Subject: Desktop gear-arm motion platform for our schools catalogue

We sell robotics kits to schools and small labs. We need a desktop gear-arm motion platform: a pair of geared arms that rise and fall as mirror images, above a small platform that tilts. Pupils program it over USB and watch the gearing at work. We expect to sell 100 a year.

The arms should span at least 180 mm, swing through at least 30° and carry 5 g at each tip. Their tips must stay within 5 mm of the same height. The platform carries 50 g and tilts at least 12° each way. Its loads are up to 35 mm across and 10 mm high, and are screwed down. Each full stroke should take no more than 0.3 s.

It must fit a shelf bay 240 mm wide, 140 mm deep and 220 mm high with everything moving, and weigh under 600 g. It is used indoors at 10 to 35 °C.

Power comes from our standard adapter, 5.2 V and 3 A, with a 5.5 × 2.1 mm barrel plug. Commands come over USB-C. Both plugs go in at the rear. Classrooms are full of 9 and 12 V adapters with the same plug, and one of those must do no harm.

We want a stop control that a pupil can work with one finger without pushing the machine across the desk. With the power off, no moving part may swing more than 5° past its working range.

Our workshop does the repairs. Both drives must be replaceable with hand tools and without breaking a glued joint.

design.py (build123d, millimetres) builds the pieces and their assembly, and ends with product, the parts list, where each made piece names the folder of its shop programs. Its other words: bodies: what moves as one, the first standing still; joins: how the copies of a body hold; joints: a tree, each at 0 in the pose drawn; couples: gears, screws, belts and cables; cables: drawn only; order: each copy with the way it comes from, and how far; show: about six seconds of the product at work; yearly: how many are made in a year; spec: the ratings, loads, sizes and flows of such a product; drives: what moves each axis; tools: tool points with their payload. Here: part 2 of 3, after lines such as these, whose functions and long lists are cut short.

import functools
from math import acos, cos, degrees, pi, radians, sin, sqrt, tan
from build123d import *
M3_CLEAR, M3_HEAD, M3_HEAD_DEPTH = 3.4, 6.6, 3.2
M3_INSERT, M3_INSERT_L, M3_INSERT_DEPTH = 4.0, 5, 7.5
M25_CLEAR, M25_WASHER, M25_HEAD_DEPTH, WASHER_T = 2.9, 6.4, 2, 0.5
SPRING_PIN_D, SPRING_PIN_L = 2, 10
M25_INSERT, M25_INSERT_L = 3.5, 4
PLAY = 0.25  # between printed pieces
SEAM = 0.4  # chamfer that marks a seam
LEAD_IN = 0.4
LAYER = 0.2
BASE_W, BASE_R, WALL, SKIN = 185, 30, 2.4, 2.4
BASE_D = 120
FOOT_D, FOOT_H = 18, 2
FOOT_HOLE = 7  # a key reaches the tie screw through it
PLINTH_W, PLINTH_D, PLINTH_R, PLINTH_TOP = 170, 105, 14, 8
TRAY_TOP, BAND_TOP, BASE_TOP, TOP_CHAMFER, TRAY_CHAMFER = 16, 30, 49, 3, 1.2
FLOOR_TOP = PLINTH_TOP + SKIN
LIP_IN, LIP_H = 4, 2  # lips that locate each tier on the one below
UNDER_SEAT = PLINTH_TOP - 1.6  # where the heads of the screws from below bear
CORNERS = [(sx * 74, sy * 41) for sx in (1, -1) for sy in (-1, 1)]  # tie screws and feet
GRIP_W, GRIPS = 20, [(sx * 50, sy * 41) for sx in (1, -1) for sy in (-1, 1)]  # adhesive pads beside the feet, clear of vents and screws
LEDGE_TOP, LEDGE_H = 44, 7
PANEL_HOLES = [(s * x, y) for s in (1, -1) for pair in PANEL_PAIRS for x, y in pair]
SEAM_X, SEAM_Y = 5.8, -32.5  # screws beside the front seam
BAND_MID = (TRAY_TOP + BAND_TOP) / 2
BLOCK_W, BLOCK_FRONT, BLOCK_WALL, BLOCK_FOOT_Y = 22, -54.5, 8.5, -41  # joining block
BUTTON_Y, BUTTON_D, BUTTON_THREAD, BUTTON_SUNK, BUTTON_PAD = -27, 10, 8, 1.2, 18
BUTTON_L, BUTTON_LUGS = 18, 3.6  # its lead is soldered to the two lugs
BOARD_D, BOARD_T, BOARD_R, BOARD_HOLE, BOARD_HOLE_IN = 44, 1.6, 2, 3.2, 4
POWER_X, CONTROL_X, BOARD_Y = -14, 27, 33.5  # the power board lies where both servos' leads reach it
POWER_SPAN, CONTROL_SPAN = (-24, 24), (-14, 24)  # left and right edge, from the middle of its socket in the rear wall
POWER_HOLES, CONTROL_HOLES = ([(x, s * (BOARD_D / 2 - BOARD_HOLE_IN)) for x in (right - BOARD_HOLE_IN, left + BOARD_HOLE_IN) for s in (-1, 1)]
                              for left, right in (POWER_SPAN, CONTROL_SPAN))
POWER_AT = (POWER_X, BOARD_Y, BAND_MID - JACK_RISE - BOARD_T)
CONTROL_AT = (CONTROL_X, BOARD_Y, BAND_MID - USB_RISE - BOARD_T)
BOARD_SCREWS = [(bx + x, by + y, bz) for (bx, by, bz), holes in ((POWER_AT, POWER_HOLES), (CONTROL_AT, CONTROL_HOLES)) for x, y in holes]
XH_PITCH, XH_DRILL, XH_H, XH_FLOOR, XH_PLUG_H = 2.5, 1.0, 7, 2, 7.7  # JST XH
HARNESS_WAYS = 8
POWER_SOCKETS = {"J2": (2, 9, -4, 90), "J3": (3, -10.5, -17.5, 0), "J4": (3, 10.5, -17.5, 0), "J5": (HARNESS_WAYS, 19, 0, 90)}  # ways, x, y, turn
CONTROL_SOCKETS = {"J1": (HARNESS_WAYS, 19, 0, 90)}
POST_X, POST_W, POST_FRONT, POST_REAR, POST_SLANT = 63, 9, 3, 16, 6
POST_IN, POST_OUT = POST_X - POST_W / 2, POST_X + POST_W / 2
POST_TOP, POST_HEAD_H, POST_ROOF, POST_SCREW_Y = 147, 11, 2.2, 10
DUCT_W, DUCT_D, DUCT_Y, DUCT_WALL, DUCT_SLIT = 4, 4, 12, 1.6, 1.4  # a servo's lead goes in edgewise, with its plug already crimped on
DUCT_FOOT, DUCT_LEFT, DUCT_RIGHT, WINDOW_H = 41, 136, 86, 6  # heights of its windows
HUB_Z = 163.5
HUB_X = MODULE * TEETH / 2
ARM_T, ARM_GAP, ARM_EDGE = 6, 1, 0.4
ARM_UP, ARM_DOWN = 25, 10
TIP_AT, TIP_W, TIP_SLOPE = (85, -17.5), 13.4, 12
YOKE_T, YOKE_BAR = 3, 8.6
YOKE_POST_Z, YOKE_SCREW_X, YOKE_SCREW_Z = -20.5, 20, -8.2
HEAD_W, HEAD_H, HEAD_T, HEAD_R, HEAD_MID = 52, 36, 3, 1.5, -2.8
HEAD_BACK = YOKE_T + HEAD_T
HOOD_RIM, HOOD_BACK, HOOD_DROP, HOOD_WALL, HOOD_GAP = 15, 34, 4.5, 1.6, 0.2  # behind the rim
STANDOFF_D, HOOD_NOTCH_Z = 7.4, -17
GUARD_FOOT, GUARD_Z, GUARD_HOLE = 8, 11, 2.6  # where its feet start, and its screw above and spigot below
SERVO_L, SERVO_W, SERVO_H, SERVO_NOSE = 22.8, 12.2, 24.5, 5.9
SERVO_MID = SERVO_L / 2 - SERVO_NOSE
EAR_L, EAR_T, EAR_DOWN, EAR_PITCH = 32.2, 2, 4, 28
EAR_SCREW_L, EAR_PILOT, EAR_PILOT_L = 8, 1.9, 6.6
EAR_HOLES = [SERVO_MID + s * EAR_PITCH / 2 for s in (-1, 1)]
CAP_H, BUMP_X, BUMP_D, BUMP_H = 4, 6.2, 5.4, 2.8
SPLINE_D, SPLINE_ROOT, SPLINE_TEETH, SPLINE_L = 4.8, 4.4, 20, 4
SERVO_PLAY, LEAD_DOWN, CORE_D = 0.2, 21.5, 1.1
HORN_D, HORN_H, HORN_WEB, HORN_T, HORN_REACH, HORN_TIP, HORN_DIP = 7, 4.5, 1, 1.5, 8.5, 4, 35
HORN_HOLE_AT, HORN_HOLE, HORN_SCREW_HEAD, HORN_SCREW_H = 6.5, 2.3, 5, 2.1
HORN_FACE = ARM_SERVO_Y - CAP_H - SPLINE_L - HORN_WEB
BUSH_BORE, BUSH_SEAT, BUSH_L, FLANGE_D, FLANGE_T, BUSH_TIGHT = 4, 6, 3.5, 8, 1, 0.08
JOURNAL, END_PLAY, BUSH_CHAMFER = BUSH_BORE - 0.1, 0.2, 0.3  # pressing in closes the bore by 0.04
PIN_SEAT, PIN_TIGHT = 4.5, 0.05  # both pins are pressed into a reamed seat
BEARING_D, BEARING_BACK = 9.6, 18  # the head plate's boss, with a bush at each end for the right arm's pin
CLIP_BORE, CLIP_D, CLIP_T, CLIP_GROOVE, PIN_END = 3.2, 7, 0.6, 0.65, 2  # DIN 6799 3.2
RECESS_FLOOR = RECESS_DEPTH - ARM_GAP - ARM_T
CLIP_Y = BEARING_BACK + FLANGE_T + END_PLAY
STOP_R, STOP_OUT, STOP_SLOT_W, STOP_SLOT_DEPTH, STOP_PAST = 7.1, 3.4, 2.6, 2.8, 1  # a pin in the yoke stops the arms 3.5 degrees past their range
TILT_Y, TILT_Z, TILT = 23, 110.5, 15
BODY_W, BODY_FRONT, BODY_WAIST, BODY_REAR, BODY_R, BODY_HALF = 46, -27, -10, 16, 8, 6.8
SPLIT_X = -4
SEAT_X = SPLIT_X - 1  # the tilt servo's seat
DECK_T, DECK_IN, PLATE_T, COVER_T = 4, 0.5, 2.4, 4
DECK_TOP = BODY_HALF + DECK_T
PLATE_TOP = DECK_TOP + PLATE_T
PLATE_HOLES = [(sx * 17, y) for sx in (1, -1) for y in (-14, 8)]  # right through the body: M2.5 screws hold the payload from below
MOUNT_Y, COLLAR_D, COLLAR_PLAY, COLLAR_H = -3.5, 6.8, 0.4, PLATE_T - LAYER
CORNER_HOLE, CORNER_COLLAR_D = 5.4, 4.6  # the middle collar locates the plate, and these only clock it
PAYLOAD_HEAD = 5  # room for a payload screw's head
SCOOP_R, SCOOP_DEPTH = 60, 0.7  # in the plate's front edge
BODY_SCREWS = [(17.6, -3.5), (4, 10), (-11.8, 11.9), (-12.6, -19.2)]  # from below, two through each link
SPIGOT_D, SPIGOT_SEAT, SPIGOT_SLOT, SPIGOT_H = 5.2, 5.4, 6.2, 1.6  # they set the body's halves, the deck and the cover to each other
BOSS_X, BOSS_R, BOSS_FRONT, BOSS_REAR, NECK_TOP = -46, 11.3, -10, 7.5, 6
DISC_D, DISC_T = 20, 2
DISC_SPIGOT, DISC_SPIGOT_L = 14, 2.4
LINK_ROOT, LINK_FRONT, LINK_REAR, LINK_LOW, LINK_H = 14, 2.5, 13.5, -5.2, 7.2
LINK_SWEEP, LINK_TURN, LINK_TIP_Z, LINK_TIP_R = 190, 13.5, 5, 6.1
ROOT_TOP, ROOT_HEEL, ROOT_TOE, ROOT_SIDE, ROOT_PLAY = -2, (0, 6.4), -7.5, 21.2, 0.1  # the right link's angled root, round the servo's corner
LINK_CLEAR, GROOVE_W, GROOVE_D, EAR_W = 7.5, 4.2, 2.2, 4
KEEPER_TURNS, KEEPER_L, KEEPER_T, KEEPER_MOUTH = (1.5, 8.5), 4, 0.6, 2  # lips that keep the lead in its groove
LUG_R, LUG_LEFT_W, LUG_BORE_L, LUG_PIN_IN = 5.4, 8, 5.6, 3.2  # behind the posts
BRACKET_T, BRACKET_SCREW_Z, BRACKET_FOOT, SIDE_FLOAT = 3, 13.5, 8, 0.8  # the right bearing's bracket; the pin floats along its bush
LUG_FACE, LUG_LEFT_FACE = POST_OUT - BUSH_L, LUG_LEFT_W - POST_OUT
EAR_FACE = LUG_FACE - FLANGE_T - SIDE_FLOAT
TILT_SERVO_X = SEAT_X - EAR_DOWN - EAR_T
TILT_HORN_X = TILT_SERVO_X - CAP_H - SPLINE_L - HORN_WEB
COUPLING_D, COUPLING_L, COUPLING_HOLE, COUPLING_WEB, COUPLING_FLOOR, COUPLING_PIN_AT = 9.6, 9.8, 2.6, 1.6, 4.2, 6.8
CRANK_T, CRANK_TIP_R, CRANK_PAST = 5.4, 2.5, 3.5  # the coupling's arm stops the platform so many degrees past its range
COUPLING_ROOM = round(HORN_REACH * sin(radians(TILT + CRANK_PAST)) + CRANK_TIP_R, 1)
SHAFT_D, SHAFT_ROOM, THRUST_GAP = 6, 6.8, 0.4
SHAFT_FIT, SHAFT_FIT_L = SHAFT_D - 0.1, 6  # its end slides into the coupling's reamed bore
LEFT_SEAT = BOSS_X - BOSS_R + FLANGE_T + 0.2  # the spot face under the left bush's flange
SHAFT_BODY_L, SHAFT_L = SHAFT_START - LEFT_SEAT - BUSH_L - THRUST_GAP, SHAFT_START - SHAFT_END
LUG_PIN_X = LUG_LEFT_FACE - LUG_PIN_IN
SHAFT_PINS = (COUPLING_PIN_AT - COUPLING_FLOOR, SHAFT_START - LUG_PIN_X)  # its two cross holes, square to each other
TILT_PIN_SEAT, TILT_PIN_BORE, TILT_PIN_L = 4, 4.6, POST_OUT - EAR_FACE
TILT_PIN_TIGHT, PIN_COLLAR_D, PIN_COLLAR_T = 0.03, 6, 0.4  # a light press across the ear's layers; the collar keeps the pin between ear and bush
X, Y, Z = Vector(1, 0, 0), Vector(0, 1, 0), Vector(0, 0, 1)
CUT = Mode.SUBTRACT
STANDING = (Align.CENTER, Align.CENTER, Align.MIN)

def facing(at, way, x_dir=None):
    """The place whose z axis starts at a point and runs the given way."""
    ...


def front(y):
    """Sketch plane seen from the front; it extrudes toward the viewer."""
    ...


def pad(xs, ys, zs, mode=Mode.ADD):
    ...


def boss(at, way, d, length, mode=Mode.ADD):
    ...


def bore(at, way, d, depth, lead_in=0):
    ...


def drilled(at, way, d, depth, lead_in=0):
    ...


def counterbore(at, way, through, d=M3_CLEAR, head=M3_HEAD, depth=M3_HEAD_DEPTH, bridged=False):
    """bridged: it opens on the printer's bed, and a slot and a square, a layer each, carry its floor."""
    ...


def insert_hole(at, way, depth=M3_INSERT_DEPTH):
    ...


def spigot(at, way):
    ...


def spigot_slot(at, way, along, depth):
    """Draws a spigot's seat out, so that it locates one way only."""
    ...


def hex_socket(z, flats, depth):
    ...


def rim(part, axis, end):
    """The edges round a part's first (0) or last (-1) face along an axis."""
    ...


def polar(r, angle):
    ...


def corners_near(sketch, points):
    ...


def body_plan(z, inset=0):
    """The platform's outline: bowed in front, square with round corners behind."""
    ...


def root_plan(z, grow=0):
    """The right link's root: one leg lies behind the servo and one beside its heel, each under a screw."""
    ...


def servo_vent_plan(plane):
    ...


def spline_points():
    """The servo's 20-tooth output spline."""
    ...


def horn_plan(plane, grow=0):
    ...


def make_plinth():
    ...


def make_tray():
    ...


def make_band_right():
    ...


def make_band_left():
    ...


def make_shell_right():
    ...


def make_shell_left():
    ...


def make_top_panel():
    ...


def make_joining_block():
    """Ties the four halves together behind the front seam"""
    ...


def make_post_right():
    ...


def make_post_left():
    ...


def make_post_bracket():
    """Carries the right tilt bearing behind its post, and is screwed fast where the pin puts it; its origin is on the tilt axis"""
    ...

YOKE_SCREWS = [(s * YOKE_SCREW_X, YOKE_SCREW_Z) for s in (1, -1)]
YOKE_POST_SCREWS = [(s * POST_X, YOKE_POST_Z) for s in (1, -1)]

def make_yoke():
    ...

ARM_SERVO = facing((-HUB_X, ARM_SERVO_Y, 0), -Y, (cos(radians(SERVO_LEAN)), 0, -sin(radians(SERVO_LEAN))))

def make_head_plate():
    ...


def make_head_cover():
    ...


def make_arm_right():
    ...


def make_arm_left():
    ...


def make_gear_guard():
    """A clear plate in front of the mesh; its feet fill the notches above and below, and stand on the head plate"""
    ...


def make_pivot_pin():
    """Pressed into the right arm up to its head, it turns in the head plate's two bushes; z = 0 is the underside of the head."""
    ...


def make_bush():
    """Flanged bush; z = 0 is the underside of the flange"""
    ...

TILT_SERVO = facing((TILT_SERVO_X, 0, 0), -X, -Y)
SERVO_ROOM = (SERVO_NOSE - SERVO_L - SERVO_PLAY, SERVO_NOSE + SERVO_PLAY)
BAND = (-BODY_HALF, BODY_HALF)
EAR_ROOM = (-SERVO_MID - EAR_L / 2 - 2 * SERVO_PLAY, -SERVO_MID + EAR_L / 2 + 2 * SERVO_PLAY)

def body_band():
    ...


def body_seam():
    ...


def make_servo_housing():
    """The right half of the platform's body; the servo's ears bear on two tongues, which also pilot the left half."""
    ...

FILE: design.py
def make_left_link():
    """The left half of the platform's body, drawn out into the link and its round boss."""
    half, bulge = BODY_W / 2, BODY_WAIST - BODY_FRONT
    neck, inner = BOSS_X + BOSS_R, BOSS_R - SEAM - 0.1
    touch = acos(half / -neck)  # where the link's front face meets the body's bow
    blend = (-half * cos(touch), BODY_WAIST - bulge * sin(touch))
    with BuildPart() as link:
        with BuildSketch(front(BOSS_REAR)) as flank:
            Polygon((BOSS_X, -BODY_HALF), (SPLIT_X, -BODY_HALF), (SPLIT_X, BODY_HALF), (-half, BODY_HALF), (neck + 2, NECK_TOP), (BOSS_X, NECK_TOP), align=None)
            with Locations((BOSS_X, 0)):
                Circle(inner)
            fillet(corners_near(flank, [(BOSS_X + sqrt(inner ** 2 - z ** 2), z) for z in (NECK_TOP, -BODY_HALF)]), 3)
        extrude(amount=BODY_W)
        with BuildSketch(Plane.XY):
            Polygon((BOSS_X - 2 * BOSS_R, BOSS_FRONT), (neck, BOSS_FRONT), blend, (blend[0], BOSS_REAR), (BOSS_X - 2 * BOSS_R, BOSS_REAR), align=None)
        extrude(amount=2 * BOSS_R, both=True, mode=Mode.INTERSECT)
        with BuildSketch(Plane(origin=(BOSS_X, 0, 0))) as barrel:
            Polygon((0, BOSS_FRONT), (BOSS_R, BOSS_FRONT), (BOSS_R, BOSS_REAR), (0, BOSS_REAR), align=None)
            chamfer(barrel.vertices().group_by(Axis.X)[-1], SEAM)
        revolve(axis=Axis((BOSS_X, 0, 0), Y))
        add(body_band())
        pad((SPLIT_X, BODY_W), (-BODY_W, BODY_W), BAND, CUT)
        body_seam()
        # Room for the servo's ears with their screws, its case and its gear cap
        pad((SPLIT_X, SEAT_X - EAR_T - 2.4), EAR_ROOM, BAND, CUT)
        pad((SPLIT_X, TILT_SERVO_X - 0.4), SERVO_ROOM, BAND, CUT)
        bore((TILT_SERVO_X, 0, 0), -X, 2 * (SERVO_NOSE + SERVO_PLAY), CAP_H + 0.4)
        bore((TILT_SERVO_X, -BUMP_X, 0), -X, BUMP_D + 0.8, BUMP_H + 0.4)
        # The coupling's room, whose roof and floor stop its arm
        with BuildSketch(Plane.YZ.offset(TILT_SERVO_X)):
            Circle(COUPLING_ROOM)
            Rectangle(HORN_REACH + CRANK_TIP_R + THRUST_GAP, 2 * COUPLING_ROOM, align=(Align.MAX, Align.CENTER))
        extrude(amount=TILT_HORN_X - COUPLING_L - THRUST_GAP - TILT_SERVO_X, mode=CUT)
        # The shaft's way, full width up to the bush's end, and the bush's seat under a spot face in the boss's rim
        bore((SPLIT_X, 0, 0), -X, SHAFT_ROOM, SPLIT_X - LEFT_SEAT - BUSH_L)
        bore((LEFT_SEAT + BUSH_L, 0, 0), -X, BUSH_SEAT, BOSS_R, (SHAFT_ROOM - BUSH_SEAT) / 2)
        bore((LEFT_SEAT, 0, 0), -X, FLANGE_D + 0.6, BOSS_R)
        bore((LEFT_SEAT, 0, 0), X, BUSH_SEAT, BUSH_L, BUSH_CHAMFER)
        bore((BOSS_X, BOSS_FRONT, 0), Y, DISC_SPIGOT, DISC_SPIGOT_L + 0.6, LEAD_IN)
        for x, y in PLATE_HOLES[2:]:
            for way in (Z, -Z):
                spigot(Vector(x, y) + way * BODY_HALF, way)
        for x, y in PLATE_HOLES[2:] + BODY_SCREWS[2:]:
            bore((x, y, -BODY_HALF - SPIGOT_H), Z, M25_CLEAR, 2 * (BODY_HALF + SPIGOT_H))
    return link.part


def make_disc():
    """Cap of the left boss, with a pilot; z = 0 is its seat."""
    with BuildPart() as disc:
        boss((0, 0, 0), -Z, DISC_SPIGOT - PLAY, DISC_SPIGOT_L)
        chamfer(rim(disc, Axis.Z, 0), LEAD_IN)
        boss((0, 0, 0), Z, DISC_D, DISC_T)
        chamfer(rim(disc, Axis.Z, -1), 0.5)
    return disc.part


def link_curve(rise):
    """The right link's lower edge, or a line so far above it: level in the body, then it sweeps up."""
    centre = Vector(BODY_W / 2, LINK_LOW + LINK_SWEEP)
    return [centre + Vector(polar(LINK_SWEEP - rise, turn - 90)) for turn in (0, LINK_TURN)]


def make_right_link():
    low, high, floor, roof = (link_curve(rise) for rise in (0, LINK_H, (LINK_H - GROOVE_W) / 2, (LINK_H + GROOVE_W) / 2))
    back = LINK_CLEAR + 1
    with BuildPart() as link:
        with BuildSketch(front(LINK_REAR)):
            with BuildLine():
                Polyline(low[0], (LINK_ROOT, LINK_LOW), (LINK_ROOT, LINK_LOW + LINK_H), high[0])
                for edge in (low, high):
                    TangentArc(*edge, tangent=(1, 0))
                Line(low[1], high[1])
            make_face()
        extrude(amount=LINK_REAR - LINK_FRONT, dir=-Y)
        chamfer(rim(link, Axis.Y, 0) + rim(link, Axis.Y, -1), SEAM)
        extrude(root_plan(-BODY_HALF), BODY_HALF + ROOT_TOP, dir=Z)
        with BuildSketch(Plane(origin=(POST_OUT, 0, LINK_TIP_Z))) as tip:
            Polygon((0, LINK_CLEAR), (LINK_TIP_R, LINK_CLEAR), (LINK_TIP_R, LINK_REAR), (0, LINK_REAR), align=None)
            chamfer(tip.vertices().group_by(Axis.X)[-1], SEAM)
        revolve(axis=Axis((POST_OUT, 0, LINK_TIP_Z), Y))
        # The ear behind the post takes the pin
        with BuildSketch(Plane.YZ.offset(EAR_FACE)) as ear:
            Polygon((-LUG_R, -LUG_R), (back - LUG_R, -LUG_R), (back, 0), (back, LUG_R), (-LUG_R, LUG_R), align=None)
            fillet(ear.vertices().group_by(Axis.X)[0], 5)
        extrude(amount=-EAR_W)
        pad((EAR_FACE, 2 * POST_X), (-LINK_REAR, LINK_CLEAR), (-BODY_W, BODY_W), CUT)
        drilled((EAR_FACE, 0, 0), -X, PIN_SEAT, TILT_PIN_BORE)
        bore((EAR_FACE, 0, 0), -X, PIN_COLLAR_D + 2 * PLAY, PIN_COLLAR_T)
        # The lead's groove in the back
        with BuildSketch(front(LINK_REAR)):
            with BuildLine():
                Polyline(floor[0], (LINK_ROOT - 3, floor[0].Y), (LINK_ROOT - 3, roof[0].Y), roof[0])
                for edge in (floor, roof):
                    TangentArc(*edge, tangent=(1, 0))
                Line(floor[1], roof[1])
            make_face()
            with Locations((POST_X, 0)):
                Rectangle(BODY_W, BODY_W, align=(Align.MIN, Align.CENTER), mode=CUT)
            with Locations((POST_X, 2)):
                Rectangle(GROOVE_W + 2, LINK_H, align=Align.MAX)
        extrude(amount=GROOVE_D, dir=-Y, mode=CUT)
        with BuildSketch(front(LINK_REAR)):
            for turn in KEEPER_TURNS:
                with Locations(Location((BODY_W / 2, LINK_LOW + LINK_SWEEP), turn) * Pos(0, LINK_H / 2 - LINK_SWEEP)):
                    Rectangle(KEEPER_L, GROOVE_W + 1)
                    Rectangle(KEEPER_L, KEEPER_MOUTH, mode=CUT)
        extrude(amount=KEEPER_T, dir=-Y)
        for x, y in [PLATE_HOLES[1], *BODY_SCREWS[:2]]:
            bore((x, y, -BODY_HALF), Z, M25_CLEAR, 2 * BODY_HALF)
    return link.part


def make_deck():
    """Its collars line the plate's five holes; the body's screws go into its inserts."""
    with BuildPart() as deck:
        extrude(body_plan(BODY_HALF, DECK_IN), DECK_T)
        chamfer(rim(deck, Axis.Z, 0), SEAM)
        boss((0, MOUNT_Y, DECK_TOP), Z, COLLAR_D, COLLAR_H)
        bore((0, MOUNT_Y, BODY_HALF), Z, M3_CLEAR, DECK_T + PLATE_T)
        insert_hole((0, MOUNT_Y, BODY_HALF), Z, M3_INSERT_L)
        for x, y in PLATE_HOLES:
            boss((x, y, DECK_TOP), Z, CORNER_COLLAR_D, COLLAR_H)
            bore((x, y, BODY_HALF), Z, M25_CLEAR, DECK_T + PLATE_T)
        for x, y in PLATE_HOLES[2:]:
            counterbore((x, y, BODY_HALF), Z, DECK_T, M25_CLEAR, SPIGOT_SEAT, SPIGOT_H + 2 * LAYER, bridged=True)
        spigot_slot((*PLATE_HOLES[2], BODY_HALF), Z, Y, SPIGOT_H + LAYER)
        for x, y in BODY_SCREWS:
            bore((x, y, BODY_HALF), Z, M25_INSERT, DECK_T)
    return deck.part


def make_platform_plate():
    with BuildPart() as plate:
        extrude(body_plan(DECK_TOP), PLATE_T)
        fillet(rim(plate, Axis.Z, -1), 0.9)
        with Locations((0, BODY_FRONT, PLATE_TOP + SCOOP_R - SCOOP_DEPTH)):
            Sphere(SCOOP_R, rotation=(90, 0, 0), mode=CUT)
        bore((0, MOUNT_Y, DECK_TOP), Z, COLLAR_D + COLLAR_PLAY, PLATE_T)
        for x, y in PLATE_HOLES:
            bore((x, y, DECK_TOP), Z, CORNER_HOLE, PLATE_T)
        for x, y in BODY_SCREWS:
            bore((x, y, DECK_TOP), Z, M25_CLEAR, 4 * LAYER)  # clears the screw's tip
    return plate.part


def make_lower_cover():
    underside = -BODY_HALF - COVER_T
    with BuildPart() as cover:
        extrude(body_plan(underside), COVER_T)
        chamfer(rim(cover, Axis.Z, 0), 0.6)
        chamfer(rim(cover, Axis.Z, -1), SEAM)
        for x, y in PLATE_HOLES:
            counterbore((x, y, -BODY_HALF), -Z, COVER_T, PAYLOAD_HEAD, SPIGOT_SEAT, SPIGOT_H + LAYER)
        for at, along in ((PLATE_HOLES[0], X), (PLATE_HOLES[2], Y)):
            spigot_slot((*at, -BODY_HALF), -Z, along, SPIGOT_H + LAYER)
        for x, y in BODY_SCREWS:
            counterbore((x, y, underside), Z, COVER_T, M25_CLEAR, M25_WASHER, M25_HEAD_DEPTH)
        extrude(servo_vent_plan(Plane(origin=(TILT_SERVO_X + SERVO_H / 2, -SERVO_MID, underside))), COVER_T, mode=CUT)
    return cover.part


def make_tilt_coupling():
    """Screwed to the tilt servo's horn, and pinned to the shaft. z = 0 is the horn's face, and its arm lies toward +x"""
    lean = degrees(acos((COUPLING_D / 2 - CRANK_TIP_R) / HORN_REACH))
    (root_x, root_y), (tip_x, tip_y) = polar(COUPLING_D / 2, lean), polar(CRANK_TIP_R, lean)
    with BuildPart() as coupling:
        with BuildSketch():
            Polygon((root_x, -root_y), (HORN_REACH + tip_x, -tip_y), (HORN_REACH + tip_x, tip_y), (root_x, root_y), align=None)
            with Locations((HORN_REACH, 0)):
                Circle(CRANK_TIP_R)
        extrude(amount=CRANK_T)
        boss((0, 0, 0), Z, COUPLING_D, COUPLING_L)
        chamfer(rim(coupling, Axis.Z, -1), LEAD_IN)
        bore((0, 0, COUPLING_L), -Z, SHAFT_D, COUPLING_L - COUPLING_FLOOR, BUSH_CHAMFER)
        counterbore((0, 0, COUPLING_L), -Z, COUPLING_L, COUPLING_HOLE, HORN_SCREW_HEAD + 0.3, COUPLING_L - COUPLING_WEB)
        bore((HORN_HOLE_AT, 0, 0), Z, EAR_PILOT, CRANK_T)
        bore((-COUPLING_D / 2, 0, COUPLING_PIN_AT), X, SPRING_PIN_D, COUPLING_D)
    return coupling.part


def make_tilt_shaft():
    """Holds the tilt servo's output still, with a cross pin at each end. z = 0 is its end in the coupling"""
    with BuildPart() as shaft:
        boss((0, 0, 0), Z, SHAFT_FIT, SHAFT_FIT_L)
        boss((0, 0, SHAFT_FIT_L), Z, SHAFT_D, SHAFT_BODY_L - SHAFT_FIT_L)
        boss((0, 0, 0), Z, JOURNAL, SHAFT_L)
        chamfer(rim(shaft, Axis.Z, -1), LEAD_IN)
        chamfer(rim(shaft, Axis.Z, 0), LAYER)
        for z, way in zip(SHAFT_PINS, (X, Y)):
            bore(Z * z - way * SHAFT_D / 2, way, SPRING_PIN_D, SHAFT_D)
    return shaft.part


def make_tilt_pin():
    """Pressed into the right link's ear up to its collar, flush with both faces; z = 0 is the collar's outer face"""
    with BuildPart() as pin:
        boss((0, 0, 0), -Z, PIN_SEAT + TILT_PIN_TIGHT, TILT_PIN_SEAT)
        boss((0, 0, 0), -Z, PIN_COLLAR_D, PIN_COLLAR_T)
        boss((0, 0, 0), Z, JOURNAL, TILT_PIN_L)
        chamfer(rim(pin, Axis.Z, -1), LEAD_IN)
        chamfer(rim(pin, Axis.Z, 0), BUSH_CHAMFER)
    return pin.part


# ---- Boards
def socket_pins(ways, x, y, turn):
    dx, dy = polar(XH_PITCH, turn)
    return [(x + (k - (ways - 1) / 2) * dx, y + (k - (ways - 1) / 2) * dy) for k in range(ways)]


def board(span, holes, sockets):
    with BuildPart() as bare:
        with BuildSketch():
            with Locations((sum(span) / 2, 0)):
                RectangleRounded(span[1] - span[0], BOARD_D, BOARD_R)
            with Locations(*holes):
                Circle(BOARD_HOLE / 2, mode=CUT)
            with Locations(*[p for socket in sockets.values() for p in socket_pins(*socket)]):
                Circle(XH_DRILL / 2, mode=CUT)
        extrude(amount=BOARD_T)
    return bare.part


def make_power_board():
    return board(POWER_SPAN, POWER_HOLES, POWER_SOCKETS)


def make_controller_board():
    return board(CONTROL_SPAN, CONTROL_HOLES, CONTROL_SOCKETS)


# ---- Bought parts
def make_servo_case():
    with BuildPart() as case:
        with BuildSketch():
            with Locations((SERVO_MID, 0)):
                RectangleRounded(SERVO_L, SERVO_W, 0.8)
        extrude(amount=-SERVO_H)
        with BuildSketch(Plane.XY.offset(-EAR_DOWN)):
            with Locations((SERVO_MID, 0)):
                RectangleRounded(EAR_L, SERVO_W, 0.8)
            with Locations(*[(x, 0) for x in EAR_HOLES]):
                Circle(1.2, mode=CUT)
        extrude(amount=-EAR_T)
        boss((0, 0, 0), Z, 2 * SERVO_NOSE - 0.1, CAP_H)
        boss((BUMP_X, 0, 0), Z, BUMP_D, BUMP_H)
        bore((0, 0, CAP_H), -Z, SPLINE_D + 0.26, CAP_H + 2)
    return case.part


def make_servo_output():
    with BuildPart() as output:
        boss((0, 0, CAP_H), -Z, SPLINE_D + 0.2, CAP_H + 2)
        with BuildSketch(Plane.XY.offset(CAP_H)):
            Polygon(*spline_points(), align=None)
        extrude(amount=SPLINE_L)
        bore((0, 0, CAP_H + SPLINE_L), -Z, 2.5, 5)
    return output.part


def make_servo_horn():
    """z = 0 is its outer face."""
    with BuildPart() as horn:
        extrude(horn_plan(Plane.XY), -HORN_T)
        boss((0, 0, 0), -Z, HORN_D, HORN_H)
        with BuildSketch(Plane.XY.offset(-HORN_WEB)):
            Polygon(*spline_points(), align=None)
        extrude(amount=-HORN_H, mode=CUT)
        bore((0, 0, 0), -Z, 2.7, HORN_WEB)
        bore((HORN_HOLE_AT, 0, 0), -Z, HORN_HOLE, HORN_T)
    return horn.part


def make_stop_button():
    """z = 0 is the underside of its bezel."""
    with BuildPart() as button:
        boss((0, 0, 0), Z, BUTTON_D, BUTTON_SUNK)
        boss((0, 0, 0), Z, BUTTON_D - 3, BUTTON_SUNK + 0.5)
        chamfer(rim(button, Axis.Z, -1), 0.3)
        boss((0, 0, 0), -Z, BUTTON_THREAD, 9)
        boss((0, 0, 0), -Z, BUTTON_THREAD - 1.2, 14)
        for x in (-BUTTON_LUGS / 2, BUTTON_LUGS / 2):
            pad((x - 0.2, x + 0.2), (-1, 1), (-BUTTON_L, -14))
    return button.part


def make_button_nut():
    with BuildPart() as nut:
        with BuildSketch():
            RegularPolygon(5, 6, major_radius=False)
            Circle(BUTTON_THREAD / 2, mode=CUT)
        extrude(amount=2)
    return nut.part


def make_socket(ways):
    """JST B-XH-A; z = 0 is the board's top."""
    half = (ways - 1) * XH_PITCH / 2
    with BuildPart() as socket:
        pad((-half - 2.45, half + 2.45), (-3.4, 2.35), (0, XH_H))
        pad((-half - 1.6, half + 1.6), (-2.55, 1.55), (XH_FLOOR, XH_H), CUT)
        pad((-half - 0.5, -half + 0.5), (0, 2.35), (XH_FLOOR + 1, XH_H), CUT)
        for x, y in socket_pins(ways, 0, 0, 0):
            pad((x - 0.32, x + 0.32), (-0.32, 0.32), (-3.4, 0))
    return socket.part


def make_plug(ways):
    """JST XHP housing with its key; z = 0 is the board's top."""
    half = (ways - 1) * XH_PITCH / 2
    with BuildPart() as plug:
        pad((-half - 1.61, half + 1.61), (-2.56, 1.56), (XH_FLOOR, XH_FLOOR + XH_PLUG_H))
        pad((-half - 0.4, -half + 0.4), (0, 2.2), (XH_FLOOR + 1.5, XH_FLOOR + XH_PLUG_H))
        pad((-half - 2.4, half + 2.4), (-2.55, 1.55), (XH_FLOOR + XH_PLUG_H - 1, XH_FLOOR + XH_PLUG_H))
    return plug.part


@functools.cache
def make_cap_screw(length, d=3, head=5.5, key=2.5):
    with BuildPart() as screw:
        boss((0, 0, 0), Z, head, d)
        boss((0, 0, 0), -Z, d, length)
        chamfer(rim(screw, Axis.Z, -1) + rim(screw, Axis.Z, 0), d / 10)
        hex_socket(d, key, 0.55 * d)
    return screw.part


def make_countersunk_screw():
    with BuildPart() as screw:
        with Locations(facing((0, 0, 0), -Z)):
            Cone(3.36, 1.5, 1.86, align=STANDING)
        boss((0, 0, 0), -Z, 3, 8)
        hex_socket(0, 2, 1.3)
    return screw.part


def make_pan_screw(d, length, head, height):
    with BuildPart() as screw:
        boss((0, 0, 0), Z, head, height)
        fillet(rim(screw, Axis.Z, -1), height / 2)
        boss((0, 0, 0), -Z, d, length)
        with Locations((0, 0, height)):
            for angle in (0, 90):
                Box(head / 2, head / 8, 1.2 * height, rotation=(0, 0, angle), mode=CUT)
    return screw.part


def make_button_screw():
    with BuildPart() as screw:
        boss((0, 0, 0), Z, 4.7, 1.4)
        fillet(rim(screw, Axis.Z, -1), 1.2)
        boss((0, 0, 0), -Z, 2.5, 20)
        hex_socket(1.4, 1.5, 1)
    return screw.part


def make_spring_pin():
    """ISO 8752, as it sits in its hole."""
    with BuildPart() as pin:
        boss((0, 0, 0), -Z, SPRING_PIN_D, SPRING_PIN_L)
        chamfer(rim(pin, Axis.Z, -1) + rim(pin, Axis.Z, 0), 0.2)
        bore((0, 0, 0), -Z, 0.6 * SPRING_PIN_D, SPRING_PIN_L)
    return pin.part


def make_insert(d, length):
    with BuildPart() as insert:
        boss((0, 0, 0), -Z, d + 1, length)
        bore((0, 0, 0), -Z, d, length)
    return insert.part


def make_clip():
    """It opens toward +x."""
    with BuildPart() as clip:
        with BuildSketch():
            Circle(CLIP_D / 2)
            Circle(CLIP_BORE / 2, mode=CUT)
            Rectangle(CLIP_D, 2.7, align=(Align.MIN, Align.CENTER), mode=CUT)
        extrude(amount=CLIP_T)
    return clip.part


def make_washer():
    with BuildPart() as washer:
        boss((0, 0, 0), Z, 6, WASHER_T)
        bore((0, 0, 0), Z, 2.7, WASHER_T)
    return washer.part


def make_foot():
    with BuildPart() as foot:
        with Locations(facing((0, 0, 0), -Z)):
            Cone(FOOT_D / 2, FOOT_D / 2 - 1.5, FOOT_H, align=STANDING)
        bore((0, 0, 0), -Z, FOOT_HOLE, FOOT_H)
    return foot.part


def make_grip_pad():
    with BuildPart() as grip:
        pad((-GRIP_W / 2, GRIP_W / 2), (-GRIP_W / 2, GRIP_W / 2), (-FOOT_H, 0))
    return grip.part


# ---- Places
HEAD, PLATFORM = Pos(0, 0, HUB_Z), Pos(0, TILT_Y, TILT_Z)
HORN = facing((-HUB_X, HORN_FACE, 0), -Y, (-cos(radians(HORN_DIP)), 0, -sin(radians(HORN_DIP))))
ARM_OUTPUT = HORN * Pos(0, 0, -CAP_H - SPLINE_L - HORN_WEB)
SIDES = (1, -1)
TILT_HORN = facing((TILT_HORN_X, 0, 0), -X, -Y)
WASHER_SEAT = M25_HEAD_DEPTH - BODY_HALF - COVER_T
BRACKET_SCREWS = [(POST_X, TILT_Z + s * BRACKET_SCREW_Z) for s in SIDES]

# Each M3 insert: the piece that it is set in, its mouth, and the way that it faces
INSERTS = [
    *[("Tray-1", at, Z) for at in BOARD_SCREWS],
    *[("Joining block-1", (s * SEAM_X, y, z), way) for s in SIDES for y, z, way in ((BLOCK_FRONT, BAND_MID, -Y), (SEAM_Y, LEDGE_TOP, Z), (BLOCK_FOOT_Y, FLOOR_TOP, -Z))],
    *[("Shell right-1" if x > 0 else "Shell left-1", (x, y, LEDGE_TOP), Z) for x, y in PANEL_HOLES],
    *[("Shell right-1" if x > 0 else "Shell left-1", (x, y, BAND_TOP), -Z) for x, y in CORNERS],
    *[(name, (s * POST_X, y, z), way) for s, name in zip(SIDES, ("Post right-1", "Post left-1")) for y, z, way in ((POST_SCREW_Y, FLOOR_TOP, -Z), (POST_FRONT, HUB_Z + YOKE_POST_Z, -Y))],
    *[("Post right-1", (x, POST_REAR, z), Y) for x, z in BRACKET_SCREWS],
    *[("Head plate-1", (x, y, HUB_Z + z), way) for x, z in YOKE_SCREWS for y, way in ((YOKE_T, -Y), (HOOD_BACK - WALL, Y))],
    ("Deck-1", (0, TILT_Y + MOUNT_Y, TILT_Z + BODY_HALF), -Z),
]

# Each M3 x 8 cap screw: what it fastens, where its head bears, and the way that it faces
SCREWS = [
    *[("block", (s * SEAM_X, BLOCK_FOOT_Y, PLINTH_TOP), -Z) for s in SIDES],
    *[("boards", (x, y, z + BOARD_T), Z) for x, y, z in BOARD_SCREWS],
    *[("bands", (s * SEAM_X, M3_HEAD_DEPTH - BASE_D / 2, BAND_MID), -Y) for s in SIDES],
    *[("shells", (s * SEAM_X, SEAM_Y, BASE_TOP - M3_HEAD_DEPTH), Z) for s in SIDES],
    *[("posts", (s * POST_X, POST_SCREW_Y, UNDER_SEAT), -Z) for s in SIDES],
    *[("panel", (x, y, BASE_TOP - M3_HEAD_DEPTH), Z) for x, y in PANEL_HOLES],
    *[("bracket", (x, POST_REAR + BRACKET_T, z), Y) for x, z in BRACKET_SCREWS],
]


def socket_place(board_at, socket):
    _, x, y, turn = socket
    return Pos(*board_at) * Pos(x, y, BOARD_T) * Rot(0, 0, turn)


BUTTON_PLUG = socket_place(POWER_AT, POWER_SOCKETS["J2"])
SERVO_PLUGS = [socket_place(POWER_AT, POWER_SOCKETS[ref]) for ref in ("J3", "J4")]
LINK_PLUGS = [socket_place(POWER_AT, POWER_SOCKETS["J5"]), socket_place(CONTROL_AT, CONTROL_SOCKETS["J1"])]

if __name__ == "__main__":
    servo_case, servo_output, bush = make_servo_case(), make_servo_output(), make_bush()
    insert, small_insert, sunk_screw, foot = make_insert(3, M3_INSERT_L), make_insert(2.5, M25_INSERT_L), make_countersunk_screw(), make_foot()
    grip_pad = make_grip_pad()
    ear_screw, horn_screw = make_pan_screw(2.2, EAR_SCREW_L, 4.2, 1.8), make_pan_screw(2.5, 6, HORN_SCREW_HEAD, HORN_SCREW_H)
    horn, spring_pin, washer, body_screw = make_servo_horn(), make_spring_pin(), make_washer(), make_button_screw()
    sockets, plugs = ({ways: make(ways) for ways in (2, 3, HARNESS_WAYS)} for make in (make_socket, make_plug))
    assembly = Compound(children=[
        Location() * make_plinth(),  # Plinth-1
        Location() * make_tray(),  # Tray-1
        Location() * make_band_right(),  # Band right-1
        Location() * make_band_left(),  # Band left-1
        Location() * make_shell_right(),  # Shell right-1
        Location() * make_shell_left(),  # Shell left-1
        Location() * make_top_panel(),  # Top panel-1
        Location() * make_joining_block(),  # Joining block-1
        Location() * make_post_right(),  # Post right-1
        Location() * make_post_left(),  # Post left-1
        PLATFORM * make_post_bracket(),  # Post bracket-1
        *[Pos(x, y, FOOT_H) * foot for x, y in CORNERS],  # Foot
        *[Pos(x, y, FOOT_H) * grip_pad for x, y in GRIPS],  # Grip pad
        Pos(*POWER_AT) * make_power_board(),  # Power board-1
        Pos(*CONTROL_AT) * make_controller_board(),  # Controller board-1
        BUTTON_PLUG * sockets[2],  # Button socket-1
        BUTTON_PLUG * plugs[2],  # Button plug-1
        *[place * sockets[3] for place in SERVO_PLUGS],  # Servo socket
        *[place * plugs[3] for place in SERVO_PLUGS],  # Servo plug
        *[place * sockets[HARNESS_WAYS] for place in LINK_PLUGS],  # Harness socket
        *[place * plugs[HARNESS_WAYS] for place in LINK_PLUGS],  # Harness plug
        facing((BASE_W / 2 - BUTTON_SUNK, BUTTON_Y, BAND_MID), X, Y) * make_stop_button(),  # Stop button-1
        facing((BASE_W / 2 - LIP_IN, BUTTON_Y, BAND_MID), -X, Y) * make_button_nut(),  # Button nut-1
        HEAD * make_yoke(),  # Yoke-1
        HEAD * make_head_plate(),  # Head plate-1
        HEAD * make_head_cover(),  # Head cover-1
        HEAD * ARM_SERVO * servo_case,  # Arm servo-1
        HEAD * ARM_OUTPUT * servo_output,  # Arm servo output-1

        HEAD * HORN * horn,  # Servo horn-1
        HEAD * Pos(-HUB_X, -ARM_GAP, 0) * make_arm_left(),  # Arm left-1
        HEAD * Pos(HUB_X, -ARM_GAP, 0) * make_arm_right(),  # Arm right-1
        HEAD * facing((-HUB_X, RECESS_FLOOR, 0), -Y) * horn_screw,  # Horn screw-1
        HEAD * facing((HUB_X, YOKE_T, 0), -Y) * bush,  # Bush-1
        HEAD * facing((HUB_X, BEARING_BACK, 0), Y) * bush,  # Bush-2
        HEAD * facing((HUB_X, RECESS_FLOOR, 0), -Y) * make_pivot_pin(),  # Pivot pin-1
        HEAD * facing((HUB_X, CLIP_Y, 0), Y, -Z) * make_clip(),  # E-clip-1
        HEAD * facing((HUB_X, -STOP_OUT, STOP_R), -Y) * spring_pin,  # Spring pin-1
        HEAD * make_gear_guard(),  # Gear guard-1
        PLATFORM * make_servo_housing(),  # Servo housing-1
        PLATFORM * make_left_link(),  # Left link-1
        PLATFORM * make_right_link(),  # Right link-1
        PLATFORM * make_deck(),  # Deck-1
        PLATFORM * make_platform_plate(),  # Platform plate-1
        PLATFORM * make_lower_cover(),  # Lower cover-1
        PLATFORM * facing((BOSS_X, BOSS_FRONT, 0), -Y, X) * make_disc(),  # Disc-1
        PLATFORM * TILT_SERVO * servo_case,  # Tilt servo-1
        PLATFORM * TILT_SERVO * servo_output,  # Tilt servo output-1
        PLATFORM * TILT_HORN * horn,  # Servo horn-2
        PLATFORM * TILT_HORN * make_tilt_coupling(),  # Tilt coupling-1
        PLATFORM * TILT_HORN * Pos(0, 0, COUPLING_WEB) * horn_screw,  # Horn screw-2
        PLATFORM * TILT_HORN * Pos(0, 0, COUPLING_FLOOR) * make_tilt_shaft(),  # Tilt shaft-1
        PLATFORM * TILT_HORN * facing((-COUPLING_D / 2, 0, COUPLING_PIN_AT), -X) * spring_pin,  # Spring pin-2
        PLATFORM * Pos(LUG_PIN_X, 0, SPRING_PIN_L / 2) * spring_pin,  # Spring pin-3
        PLATFORM * facing((LEFT_SEAT, 0, 0), -X) * bush,  # Bush-3
        PLATFORM * facing((LUG_FACE, 0, 0), -X) * bush,  # Bush-4
        PLATFORM * facing((EAR_FACE, 0, 0), X) * make_tilt_pin(),  # Tilt pin-1
        *[HEAD * ARM_SERVO * Pos(x, 0, -EAR_DOWN - EAR_T) * Rot(180, 0, 0) * ear_screw for x in EAR_HOLES],  # Servo screw
        *[PLATFORM * TILT_SERVO * Pos(x, 0, -EAR_DOWN) * ear_screw for x in EAR_HOLES],  # Servo screw
        PLATFORM * TILT_HORN * facing((HORN_HOLE_AT, 0, -HORN_T), -Z) * ear_screw,  # Servo screw-5
        HEAD * facing((0, HEAD_BACK, GUARD_Z), Y) * ear_screw,  # Servo screw-6
        *[PLATFORM * facing((x, y, WASHER_SEAT), -Z) * washer for x, y in BODY_SCREWS],  # Washer
        *[PLATFORM * facing((x, y, WASHER_SEAT - WASHER_T), -Z) * body_screw for x, y in BODY_SCREWS],  # Platform screw
        *[PLATFORM * Pos(x, y, DECK_TOP) * small_insert for x, y in BODY_SCREWS],  # Small insert
        *[HEAD * facing((x, 0, z), -Y) * sunk_screw for x, z in YOKE_SCREWS],  # Head screw
        *[HEAD * facing((x, HOOD_BACK, z), Y) * sunk_screw for x, z in YOKE_SCREWS],  # Head screw
        *[HEAD * facing((x, 0, z), -Y) * sunk_screw for x, z in YOKE_POST_SCREWS],  # Yoke screw
        *[facing((x, y, UNDER_SEAT), -Z) * make_cap_screw(30) for x, y in CORNERS],  # Tie screw
        *[facing(at, way) * make_cap_screw(8) for _, at, way in SCREWS],  # Screw
        *[facing(at, way) * insert for _, at, way in INSERTS],  # Insert
    ])


# ---- The product
def made(name, material, finish, **more):
    return {name: {"folder": name.lower().replace(" ", "_"), "material": material, "finish": finish, **more}}


def copies(name, *numbers):
    return [f"{name}-{n}" for n in numbers]


def inserts_in(host, way=None):
    return [f"Insert-{n}" for n, (piece, _, w) in enumerate(INSERTS, 1) if piece == host and (way is None or w == way)]


def screws_of(what):
    return [f"Screw-{n}" for n, (use, _, _) in enumerate(SCREWS, 1) if use == what]


def put(what, way=None, travel=15):
    step = {"put": [what] if isinstance(what, str) else what}
    return {**step, "from": list(way), "travel": travel} if way else step


def with_inserts(host, *more):
    """A printed piece and its heat-set inserts, prepared aside."""
    ways = [w for w in (Z, -Z, Y, -Y) if inserts_in(host, w)]
    return {"group": host[:-2].lower(), "steps": [put(host), *[put(inserts_in(host, w), w, 10) for w in ways], *more]}


def ribbon(name, finishes, *stations):
    """Cores side by side. A station: body, the ribbon's middle, its heading, and the step from one core to the next."""
    middle = (len(finishes) - 1) / 2
    return [{"name": f"{name}, core {k + 1}", "d": CORE_D, "finish": f"{finish} plastic",
             "through": [[body, list(Vector(at) + Vector(step) * (k - middle)), list(Vector(way).normalized())] for body, at, way, step in stations]}
            for k, finish in enumerate(finishes)]


def at_plug(place, way=-Z, above=0):
    """The station in the top of a plug, or so far over it."""
    return "frame", (place * Pos(0, -0.5, XH_FLOOR + XH_PLUG_H + above)).position, way, Plane(place).x_dir * XH_PITCH


def by_arm_servo(x, y):
    return (HEAD * ARM_SERVO * Pos(x, y, -LEAD_DOWN)).position


WHITE, BLACK = "#e8e4df plastic", "#1f1f1f plastic"
SERVO = "MG90S metal-geared micro servo with potentiometer, 5 V, 0.15 N m stall, 1 A, 250 mm lead"

# The leads' ways. Each servo's 250 mm lead has its own plug cut off and a keyed JST XH plug crimped on; either way takes about 215 mm.
BEND, DUCT_X = 3.5, POST_OUT - DUCT_WALL - DUCT_W / 2
SERVO_CORES = ("#6b3a1e", "#c0281e", "#e8801a")
ALONG_X, ALONG_Y, ALONG_Z = X * CORE_D, Y * CORE_D, Z * CORE_D
LEAN = Plane(ARM_SERVO).x_dir
GROOVE_Y, GROOVE_Z = TILT_Y + LINK_REAR - (GROOVE_D + KEEPER_T) / 2, TILT_Z + LINK_LOW + LINK_H / 2
ARM_LEAD = [
    ("frame", by_arm_servo(-SERVO_NOSE, 0), -LEAN, ALONG_Y),
    ("frame", by_arm_servo(-SERVO_NOSE - BEND, -BEND), LEAN.cross(-Y), ALONG_Y),
    ("frame", by_arm_servo(-SERVO_NOSE, -2 * BEND), LEAN, ALONG_Y),
    ("frame", by_arm_servo(-BEND, -2 * BEND), LEAN, ALONG_Y),
    ("frame", (STANDOFF_D / 2 + CORE_D - YOKE_SCREW_X, 23, HUB_Z + YOKE_SCREW_Z), (0, -0.6, -1), ALONG_Y),
    ("frame", (-YOKE_SCREW_X, 15, HUB_Z + HOOD_NOTCH_Z + 1.5), (-1, -0.8, -0.5), ALONG_Y),
    ("frame", (-HEAD_W / 2, DUCT_Y, HUB_Z + HOOD_NOTCH_Z), (-1, 0, -0.3), ALONG_Y),
    ("frame", (-42, DUCT_Y, DUCT_LEFT + 2.5), (-1, 0, -0.3), ALONG_Y),
    ("frame", (BEND - DUCT_X, DUCT_Y, DUCT_LEFT), -X, ALONG_Y),
    ("frame", (-DUCT_X, DUCT_Y, DUCT_LEFT - BEND), -Z, ALONG_Y),
    ("frame", (-DUCT_X, DUCT_Y, DUCT_FOOT + BEND), -Z, ALONG_Y),
    ("frame", (BEND - DUCT_X, DUCT_Y, DUCT_FOOT), X, ALONG_Y),
    ("frame", (-POST_IN + 8, DUCT_Y, DUCT_FOOT), X, ALONG_Y),
    ("frame", (SERVO_PLUGS[0].position.X - 12, DUCT_Y + 2, DUCT_FOOT - 5), X, ALONG_Y),
    at_plug(SERVO_PLUGS[0], above=3), at_plug(SERVO_PLUGS[0]),
]
TILT_LEAD = [
    ("platform", (PLATFORM * TILT_SERVO * Pos(-SERVO_NOSE, 0, -LEAD_DOWN)).position, Y, ALONG_Z),
    ("platform", (LINK_ROOT - 1.5, GROOVE_Y, (TILT_Z + GROOVE_Z) / 2), (1, 0, -0.6), ALONG_Z),
    ("platform", (BODY_W / 2, GROOVE_Y, GROOVE_Z), X, ALONG_Z),
    ("platform", (POST_IN - 2.5, GROOVE_Y, GROOVE_Z + 2.9), (1, 0, 0.17), ALONG_Z),
    ("platform", (POST_X - GROOVE_W / 2, GROOVE_Y, TILT_Z - 3), -Z, ALONG_X),
    ("frame", (DUCT_X - 1, GROOVE_Y - 3, DUCT_RIGHT), (0, -1, -0.5), ALONG_X),
    ("frame", (DUCT_X, DUCT_Y + BEND, DUCT_RIGHT + 1), -Y, ALONG_X),
    ("frame", (DUCT_X, DUCT_Y, DUCT_RIGHT + 1 - BEND), -Z, ALONG_X),
    ("frame", (DUCT_X, DUCT_Y, DUCT_FOOT + BEND), -Z, -ALONG_Y),
    ("frame", (DUCT_X - BEND, DUCT_Y, DUCT_FOOT), -X, -ALONG_Y),
    ("frame", (SERVO_PLUGS[1].position.X + 12, DUCT_Y + 2, DUCT_FOOT - 5), -X, -ALONG_Y),
    at_plug(SERVO_PLUGS[1], above=3), at_plug(SERVO_PLUGS[1]),
]
HARNESS = [at_plug(LINK_PLUGS[0], Z), ("frame", (CONTROL_X, BOARD_Y, LEDGE_TOP - 4), X, Y * 2), at_plug(LINK_PLUGS[1])]
BUTTON_LEAD = [
    ("frame", (BASE_W / 2 - BUTTON_SUNK - BUTTON_L, BUTTON_Y, BAND_MID), -X, Y * BUTTON_LUGS),
    ("frame", (POST_IN - 8, BUTTON_Y, BAND_MID), -X, ALONG_Y),
    ("frame", (BUTTON_PLUG.position.X + 12, 0, BAND_TOP + 4), (-1, 1, 0.3), (X + Y) * CORE_D),
    ("frame", (BUTTON_PLUG.position.X - 4, POST_REAR + 4, DUCT_FOOT - 1), Y, ALONG_X),
    at_plug(BUTTON_PLUG, above=3), at_plug(BUTTON_PLUG),
]

product = {
    "name": "Desktop gear-arm motion platform robot",
    "yearly": 100,
    "pieces": {
        **made("Plinth", "PETG", BLACK),
        **made("Tray", "PLA", WHITE),
        **made("Band right", "PLA", WHITE),
        **made("Band left", "PLA", WHITE),
        **made("Shell right", "PLA", WHITE),
        **made("Shell left", "PLA", WHITE),
        **made("Top panel", "PLA", WHITE),
        **made("Joining block", "PETG", BLACK),
        **made("Post right", "PETG", BLACK),
        **made("Post left", "PETG", BLACK),
        **made("Post bracket", "PETG", BLACK),
        **made("Yoke", "aluminium 5052-H32", "aluminium"),
        **made("Head plate", "PETG", BLACK),
        **made("Head cover", "PLA", WHITE),
        **made("Arm left", "PETG", WHITE),
        **made("Arm right", "PETG", WHITE),
        **made("Gear guard", "PETG", "#d5e3e6 plastic"),  # clear filament
        **made("Pivot pin", "stainless steel 303", "stainless steel"),
        **made("Bush", "acetal (POM)", BLACK),
        **made("Servo housing", "PETG", BLACK),
        **made("Left link", "PETG", BLACK),
        **made("Right link", "PETG", WHITE),
        **made("Deck", "PETG", BLACK),
        **made("Platform plate", "PLA", WHITE),
        **made("Lower cover", "PETG", BLACK),
        **made("Disc", "PETG", WHITE),
        **made("Tilt coupling", "PETG", BLACK),
        **made("Tilt shaft", "stainless steel 303", "stainless steel"),
        **made("Tilt pin", "stainless steel 303", "stainless steel"),
        **made("Power board", "FR4", "green plastic"),
        **made("Controller board", "FR4", "green plastic"),
        **{name: {"bought": SERVO, "finish": "#30303a plastic", "material": "ABS", "grams": 12} for name in ("Arm servo", "Tilt servo")},
        **{name: {"bought": SERVO, "finish": "brass", "material": "brass", "grams": 1,
                  "threads": [{"male": False, "d": 2.5, "pitch": 0.45, "from": [0, 0, CAP_H + SPLINE_L], "to": [0, 0, CAP_H + SPLINE_L - 5]}]}
           for name in ("Arm servo output", "Tilt servo output")},
        "Servo horn": {"bought": "single-arm horn for a 4.8 mm 20-tooth servo spline, clipped to length", "finish": "white plastic", "material": "PA6", "grams": 0.2},
        "Stop button": {"bought": "latching push button switch 8 mm, 3 A 24 V, light action 2 N", "finish": WHITE, "material": "PA6", "grams": 2,
                        "threads": [{"male": True, "d": BUTTON_THREAD, "pitch": 0.75, "from": [0, 0, 0], "to": [0, 0, -9]}]},
        "Button nut": {"bought": "panel nut M8 x 0.75, 10 across flats", "finish": "steel", "material": "steel", "grams": 0.6,
                       "threads": [{"male": False, "d": BUTTON_THREAD, "pitch": 0.75, "from": [0, 0, 0], "to": [0, 0, 2]}]},
        **{f"{use} socket": {"bought": f"JST B{ways}B-XH-A header, 3 A", "finish": "white plastic", "material": "PA6", "grams": 0.1 * ways} for use, ways in (("Button", 2), ("Servo", 3), ("Harness", HARNESS_WAYS))},
        **{f"{use} plug": {"bought": f"JST XHP-{ways} plug with crimp contacts, 3 A", "finish": "white plastic", "material": "PA6", "grams": 0.1 * ways} for use, ways in (("Button", 2), ("Servo", 3), ("Harness", HARNESS_WAYS))},
        "Foot": {"bought": f"self-adhesive rubber ring foot {FOOT_D} x {FOOT_HOLE} x {FOOT_H}", "finish": "black rubber", "material": "rubber", "grams": 0.5},
        "Grip pad": {"bought": f"removable double-sided adhesive pad {GRIP_W} x {GRIP_W} x {FOOT_H}", "finish": "black rubber", "material": "rubber", "grams": 1},
        "Screw": {"bought": "ISO4762 M3x8", "finish": "blackened steel"},
        "Tie screw": {"bought": "ISO4762 M3x30", "finish": "blackened steel"},
        "Platform screw": {"bought": "ISO7380 M2.5x20", "finish": "blackened steel"},  # 0.15 N m, which is 14 MPa under its washer
        "Head screw": {"bought": "ISO10642 M3x8", "finish": "zinc steel"},
        "Yoke screw": {"bought": "ISO10642 M3x8", "finish": "blackened steel"},
        "Horn screw": {"bought": "ISO7045 M2.5x6", "finish": "#55524f steel"},  # with a nylon locking patch
        "Servo screw": {"bought": f"TAPPING 2.2x{EAR_SCREW_L}"},
        "Spring pin": {"bought": f"slotted spring pin ISO 8752 {SPRING_PIN_D}x{SPRING_PIN_L}", "finish": "blackened steel", "material": "spring steel", "grams": 0.15},
        "E-clip": {"bought": f"DIN6799 {CLIP_BORE}"},
        "Washer": {"bought": "ISO7089 M2.5"},
        "Insert": {"bought": f"INSERT M3x{M3_INSERT_L}"},
        "Small insert": {"bought": f"INSERT M2.5x{M25_INSERT_L}"},
    },
    "bodies": {
        "frame": ["Tray-1"],
        "left arm": ["Arm left-1", "Servo horn-1", "Arm servo output-1", "Horn screw-1"],
        "right arm": ["Arm right-1", "Pivot pin-1", "E-clip-1"],
        "platform": ["Servo housing-1", "Left link-1", "Right link-1", "Deck-1", "Platform plate-1", "Lower cover-1", "Disc-1", "Tilt servo-1", "Bush-3", "Tilt pin-1",
                     *copies("Servo screw", 3, 4), *copies("Platform screw", 1, 2, 3, 4), *copies("Washer", 1, 2, 3, 4), *copies("Small insert", 1, 2, 3, 4), *inserts_in("Deck-1")],
    },
    "joins": [
        # The inserts are knurled and melted in hot, not pressed cold
        *[[f"Insert-{n}", host, "press"] for n, (host, _, _) in enumerate(INSERTS, 1)],
        *[[name, "Deck-1", "press"] for name in copies("Small insert", 1, 2, 3, 4)],
        *[[name, "Plinth-1", "glue"] for name in copies("Foot", 1, 2, 3, 4) + copies("Grip pad", 1, 2, 3, 4)],
        ["Bush-1", "Head plate-1", "press"], ["Bush-2", "Head plate-1", "press"], ["Bush-3", "Left link-1", "press"], ["Bush-4", "Post bracket-1", "press"],
        ["Pivot pin-1", "Arm right-1", "press"], ["Tilt pin-1", "Right link-1", "press"],
        ["Disc-1", "Left link-1", "glue"], ["Platform plate-1", "Deck-1", "glue"],
        ["Spring pin-1", "Yoke-1", "press"],
        *[[pin, host, "press"] for pin, hub in (("Spring pin-2", "Tilt coupling-1"), ("Spring pin-3", "Post left-1")) for host in (hub, "Tilt shaft-1")],
        # The horns are pushed on their splines by hand, and kept there by the horn screws
        ["Servo horn-1", "Arm servo output-1", "press"], ["Servo horn-2", "Tilt servo output-1", "press"],
        *[[name, "Power board-1", "solder"] for name in ("Button socket-1", "Servo socket-1", "Servo socket-2", "Harness socket-1")],
        ["Harness socket-2", "Controller board-1", "solder"],
        # The plugs hold by their contacts and a friction lock, and pull out by hand
        *[[f"{use} plug-{n}", f"{use} socket-{n}", "press"] for use, n in (("Button", 1), ("Servo", 1), ("Servo", 2), ("Harness", 1), ("Harness", 2))],
    ],
    # The ranges are the controller's. Without power, the yoke's pin and the coupling's arm stop each link 3.5 degrees further on.
    "joints": [
        {"name": "left arm", "type": "hinge", "on": "frame", "moves": "left arm", "at": [-HUB_X, 0, HUB_Z], "axis": [0, 1, 0], "range": [-ARM_DOWN, ARM_UP]},
        {"name": "right arm", "type": "hinge", "on": "frame", "moves": "right arm", "at": [HUB_X, 0, HUB_Z], "axis": [0, 1, 0], "range": [-ARM_UP, ARM_DOWN]},
        {"name": "tilt", "type": "hinge", "on": "frame", "moves": "platform", "at": [0, TILT_Y, TILT_Z], "axis": [1, 0, 0], "range": [-TILT, TILT]},
    ],
    "couples": [{"follows": "right arm", "drive": "left arm", "ratio": -1, "between": ["Arm right-1", "Arm left-1"]}],
    # The tilt shaft holds its servo's output still, so that servo's case turns with the platform.
    "drives": [
        {"joint": "left arm", "by": ["Arm servo-1", "Arm servo output-1"], "rated": 0.05, "peak": 0.15, "speed": 180, "brake": False},
        {"joint": "tilt", "by": ["Tilt servo output-1", "Tilt servo-1"], "rated": 0.05, "peak": 0.15, "speed": 120, "brake": False},
    ],
    "tools": [
        {"on": "Platform plate-1", "at": [0, TILT_Y + MOUNT_Y - COLLAR_D, TILT_Z + PLATE_TOP], "payload_kg": 0.05},
        *[{"on": name, "at": [s * (HUB_X + TIP_AT[0] + 4), -ARM_GAP - ARM_T, HUB_Z + TIP_AT[1]], "payload_kg": 0.005} for s, name in zip(SIDES, ("Arm right-1", "Arm left-1"))],
    ],
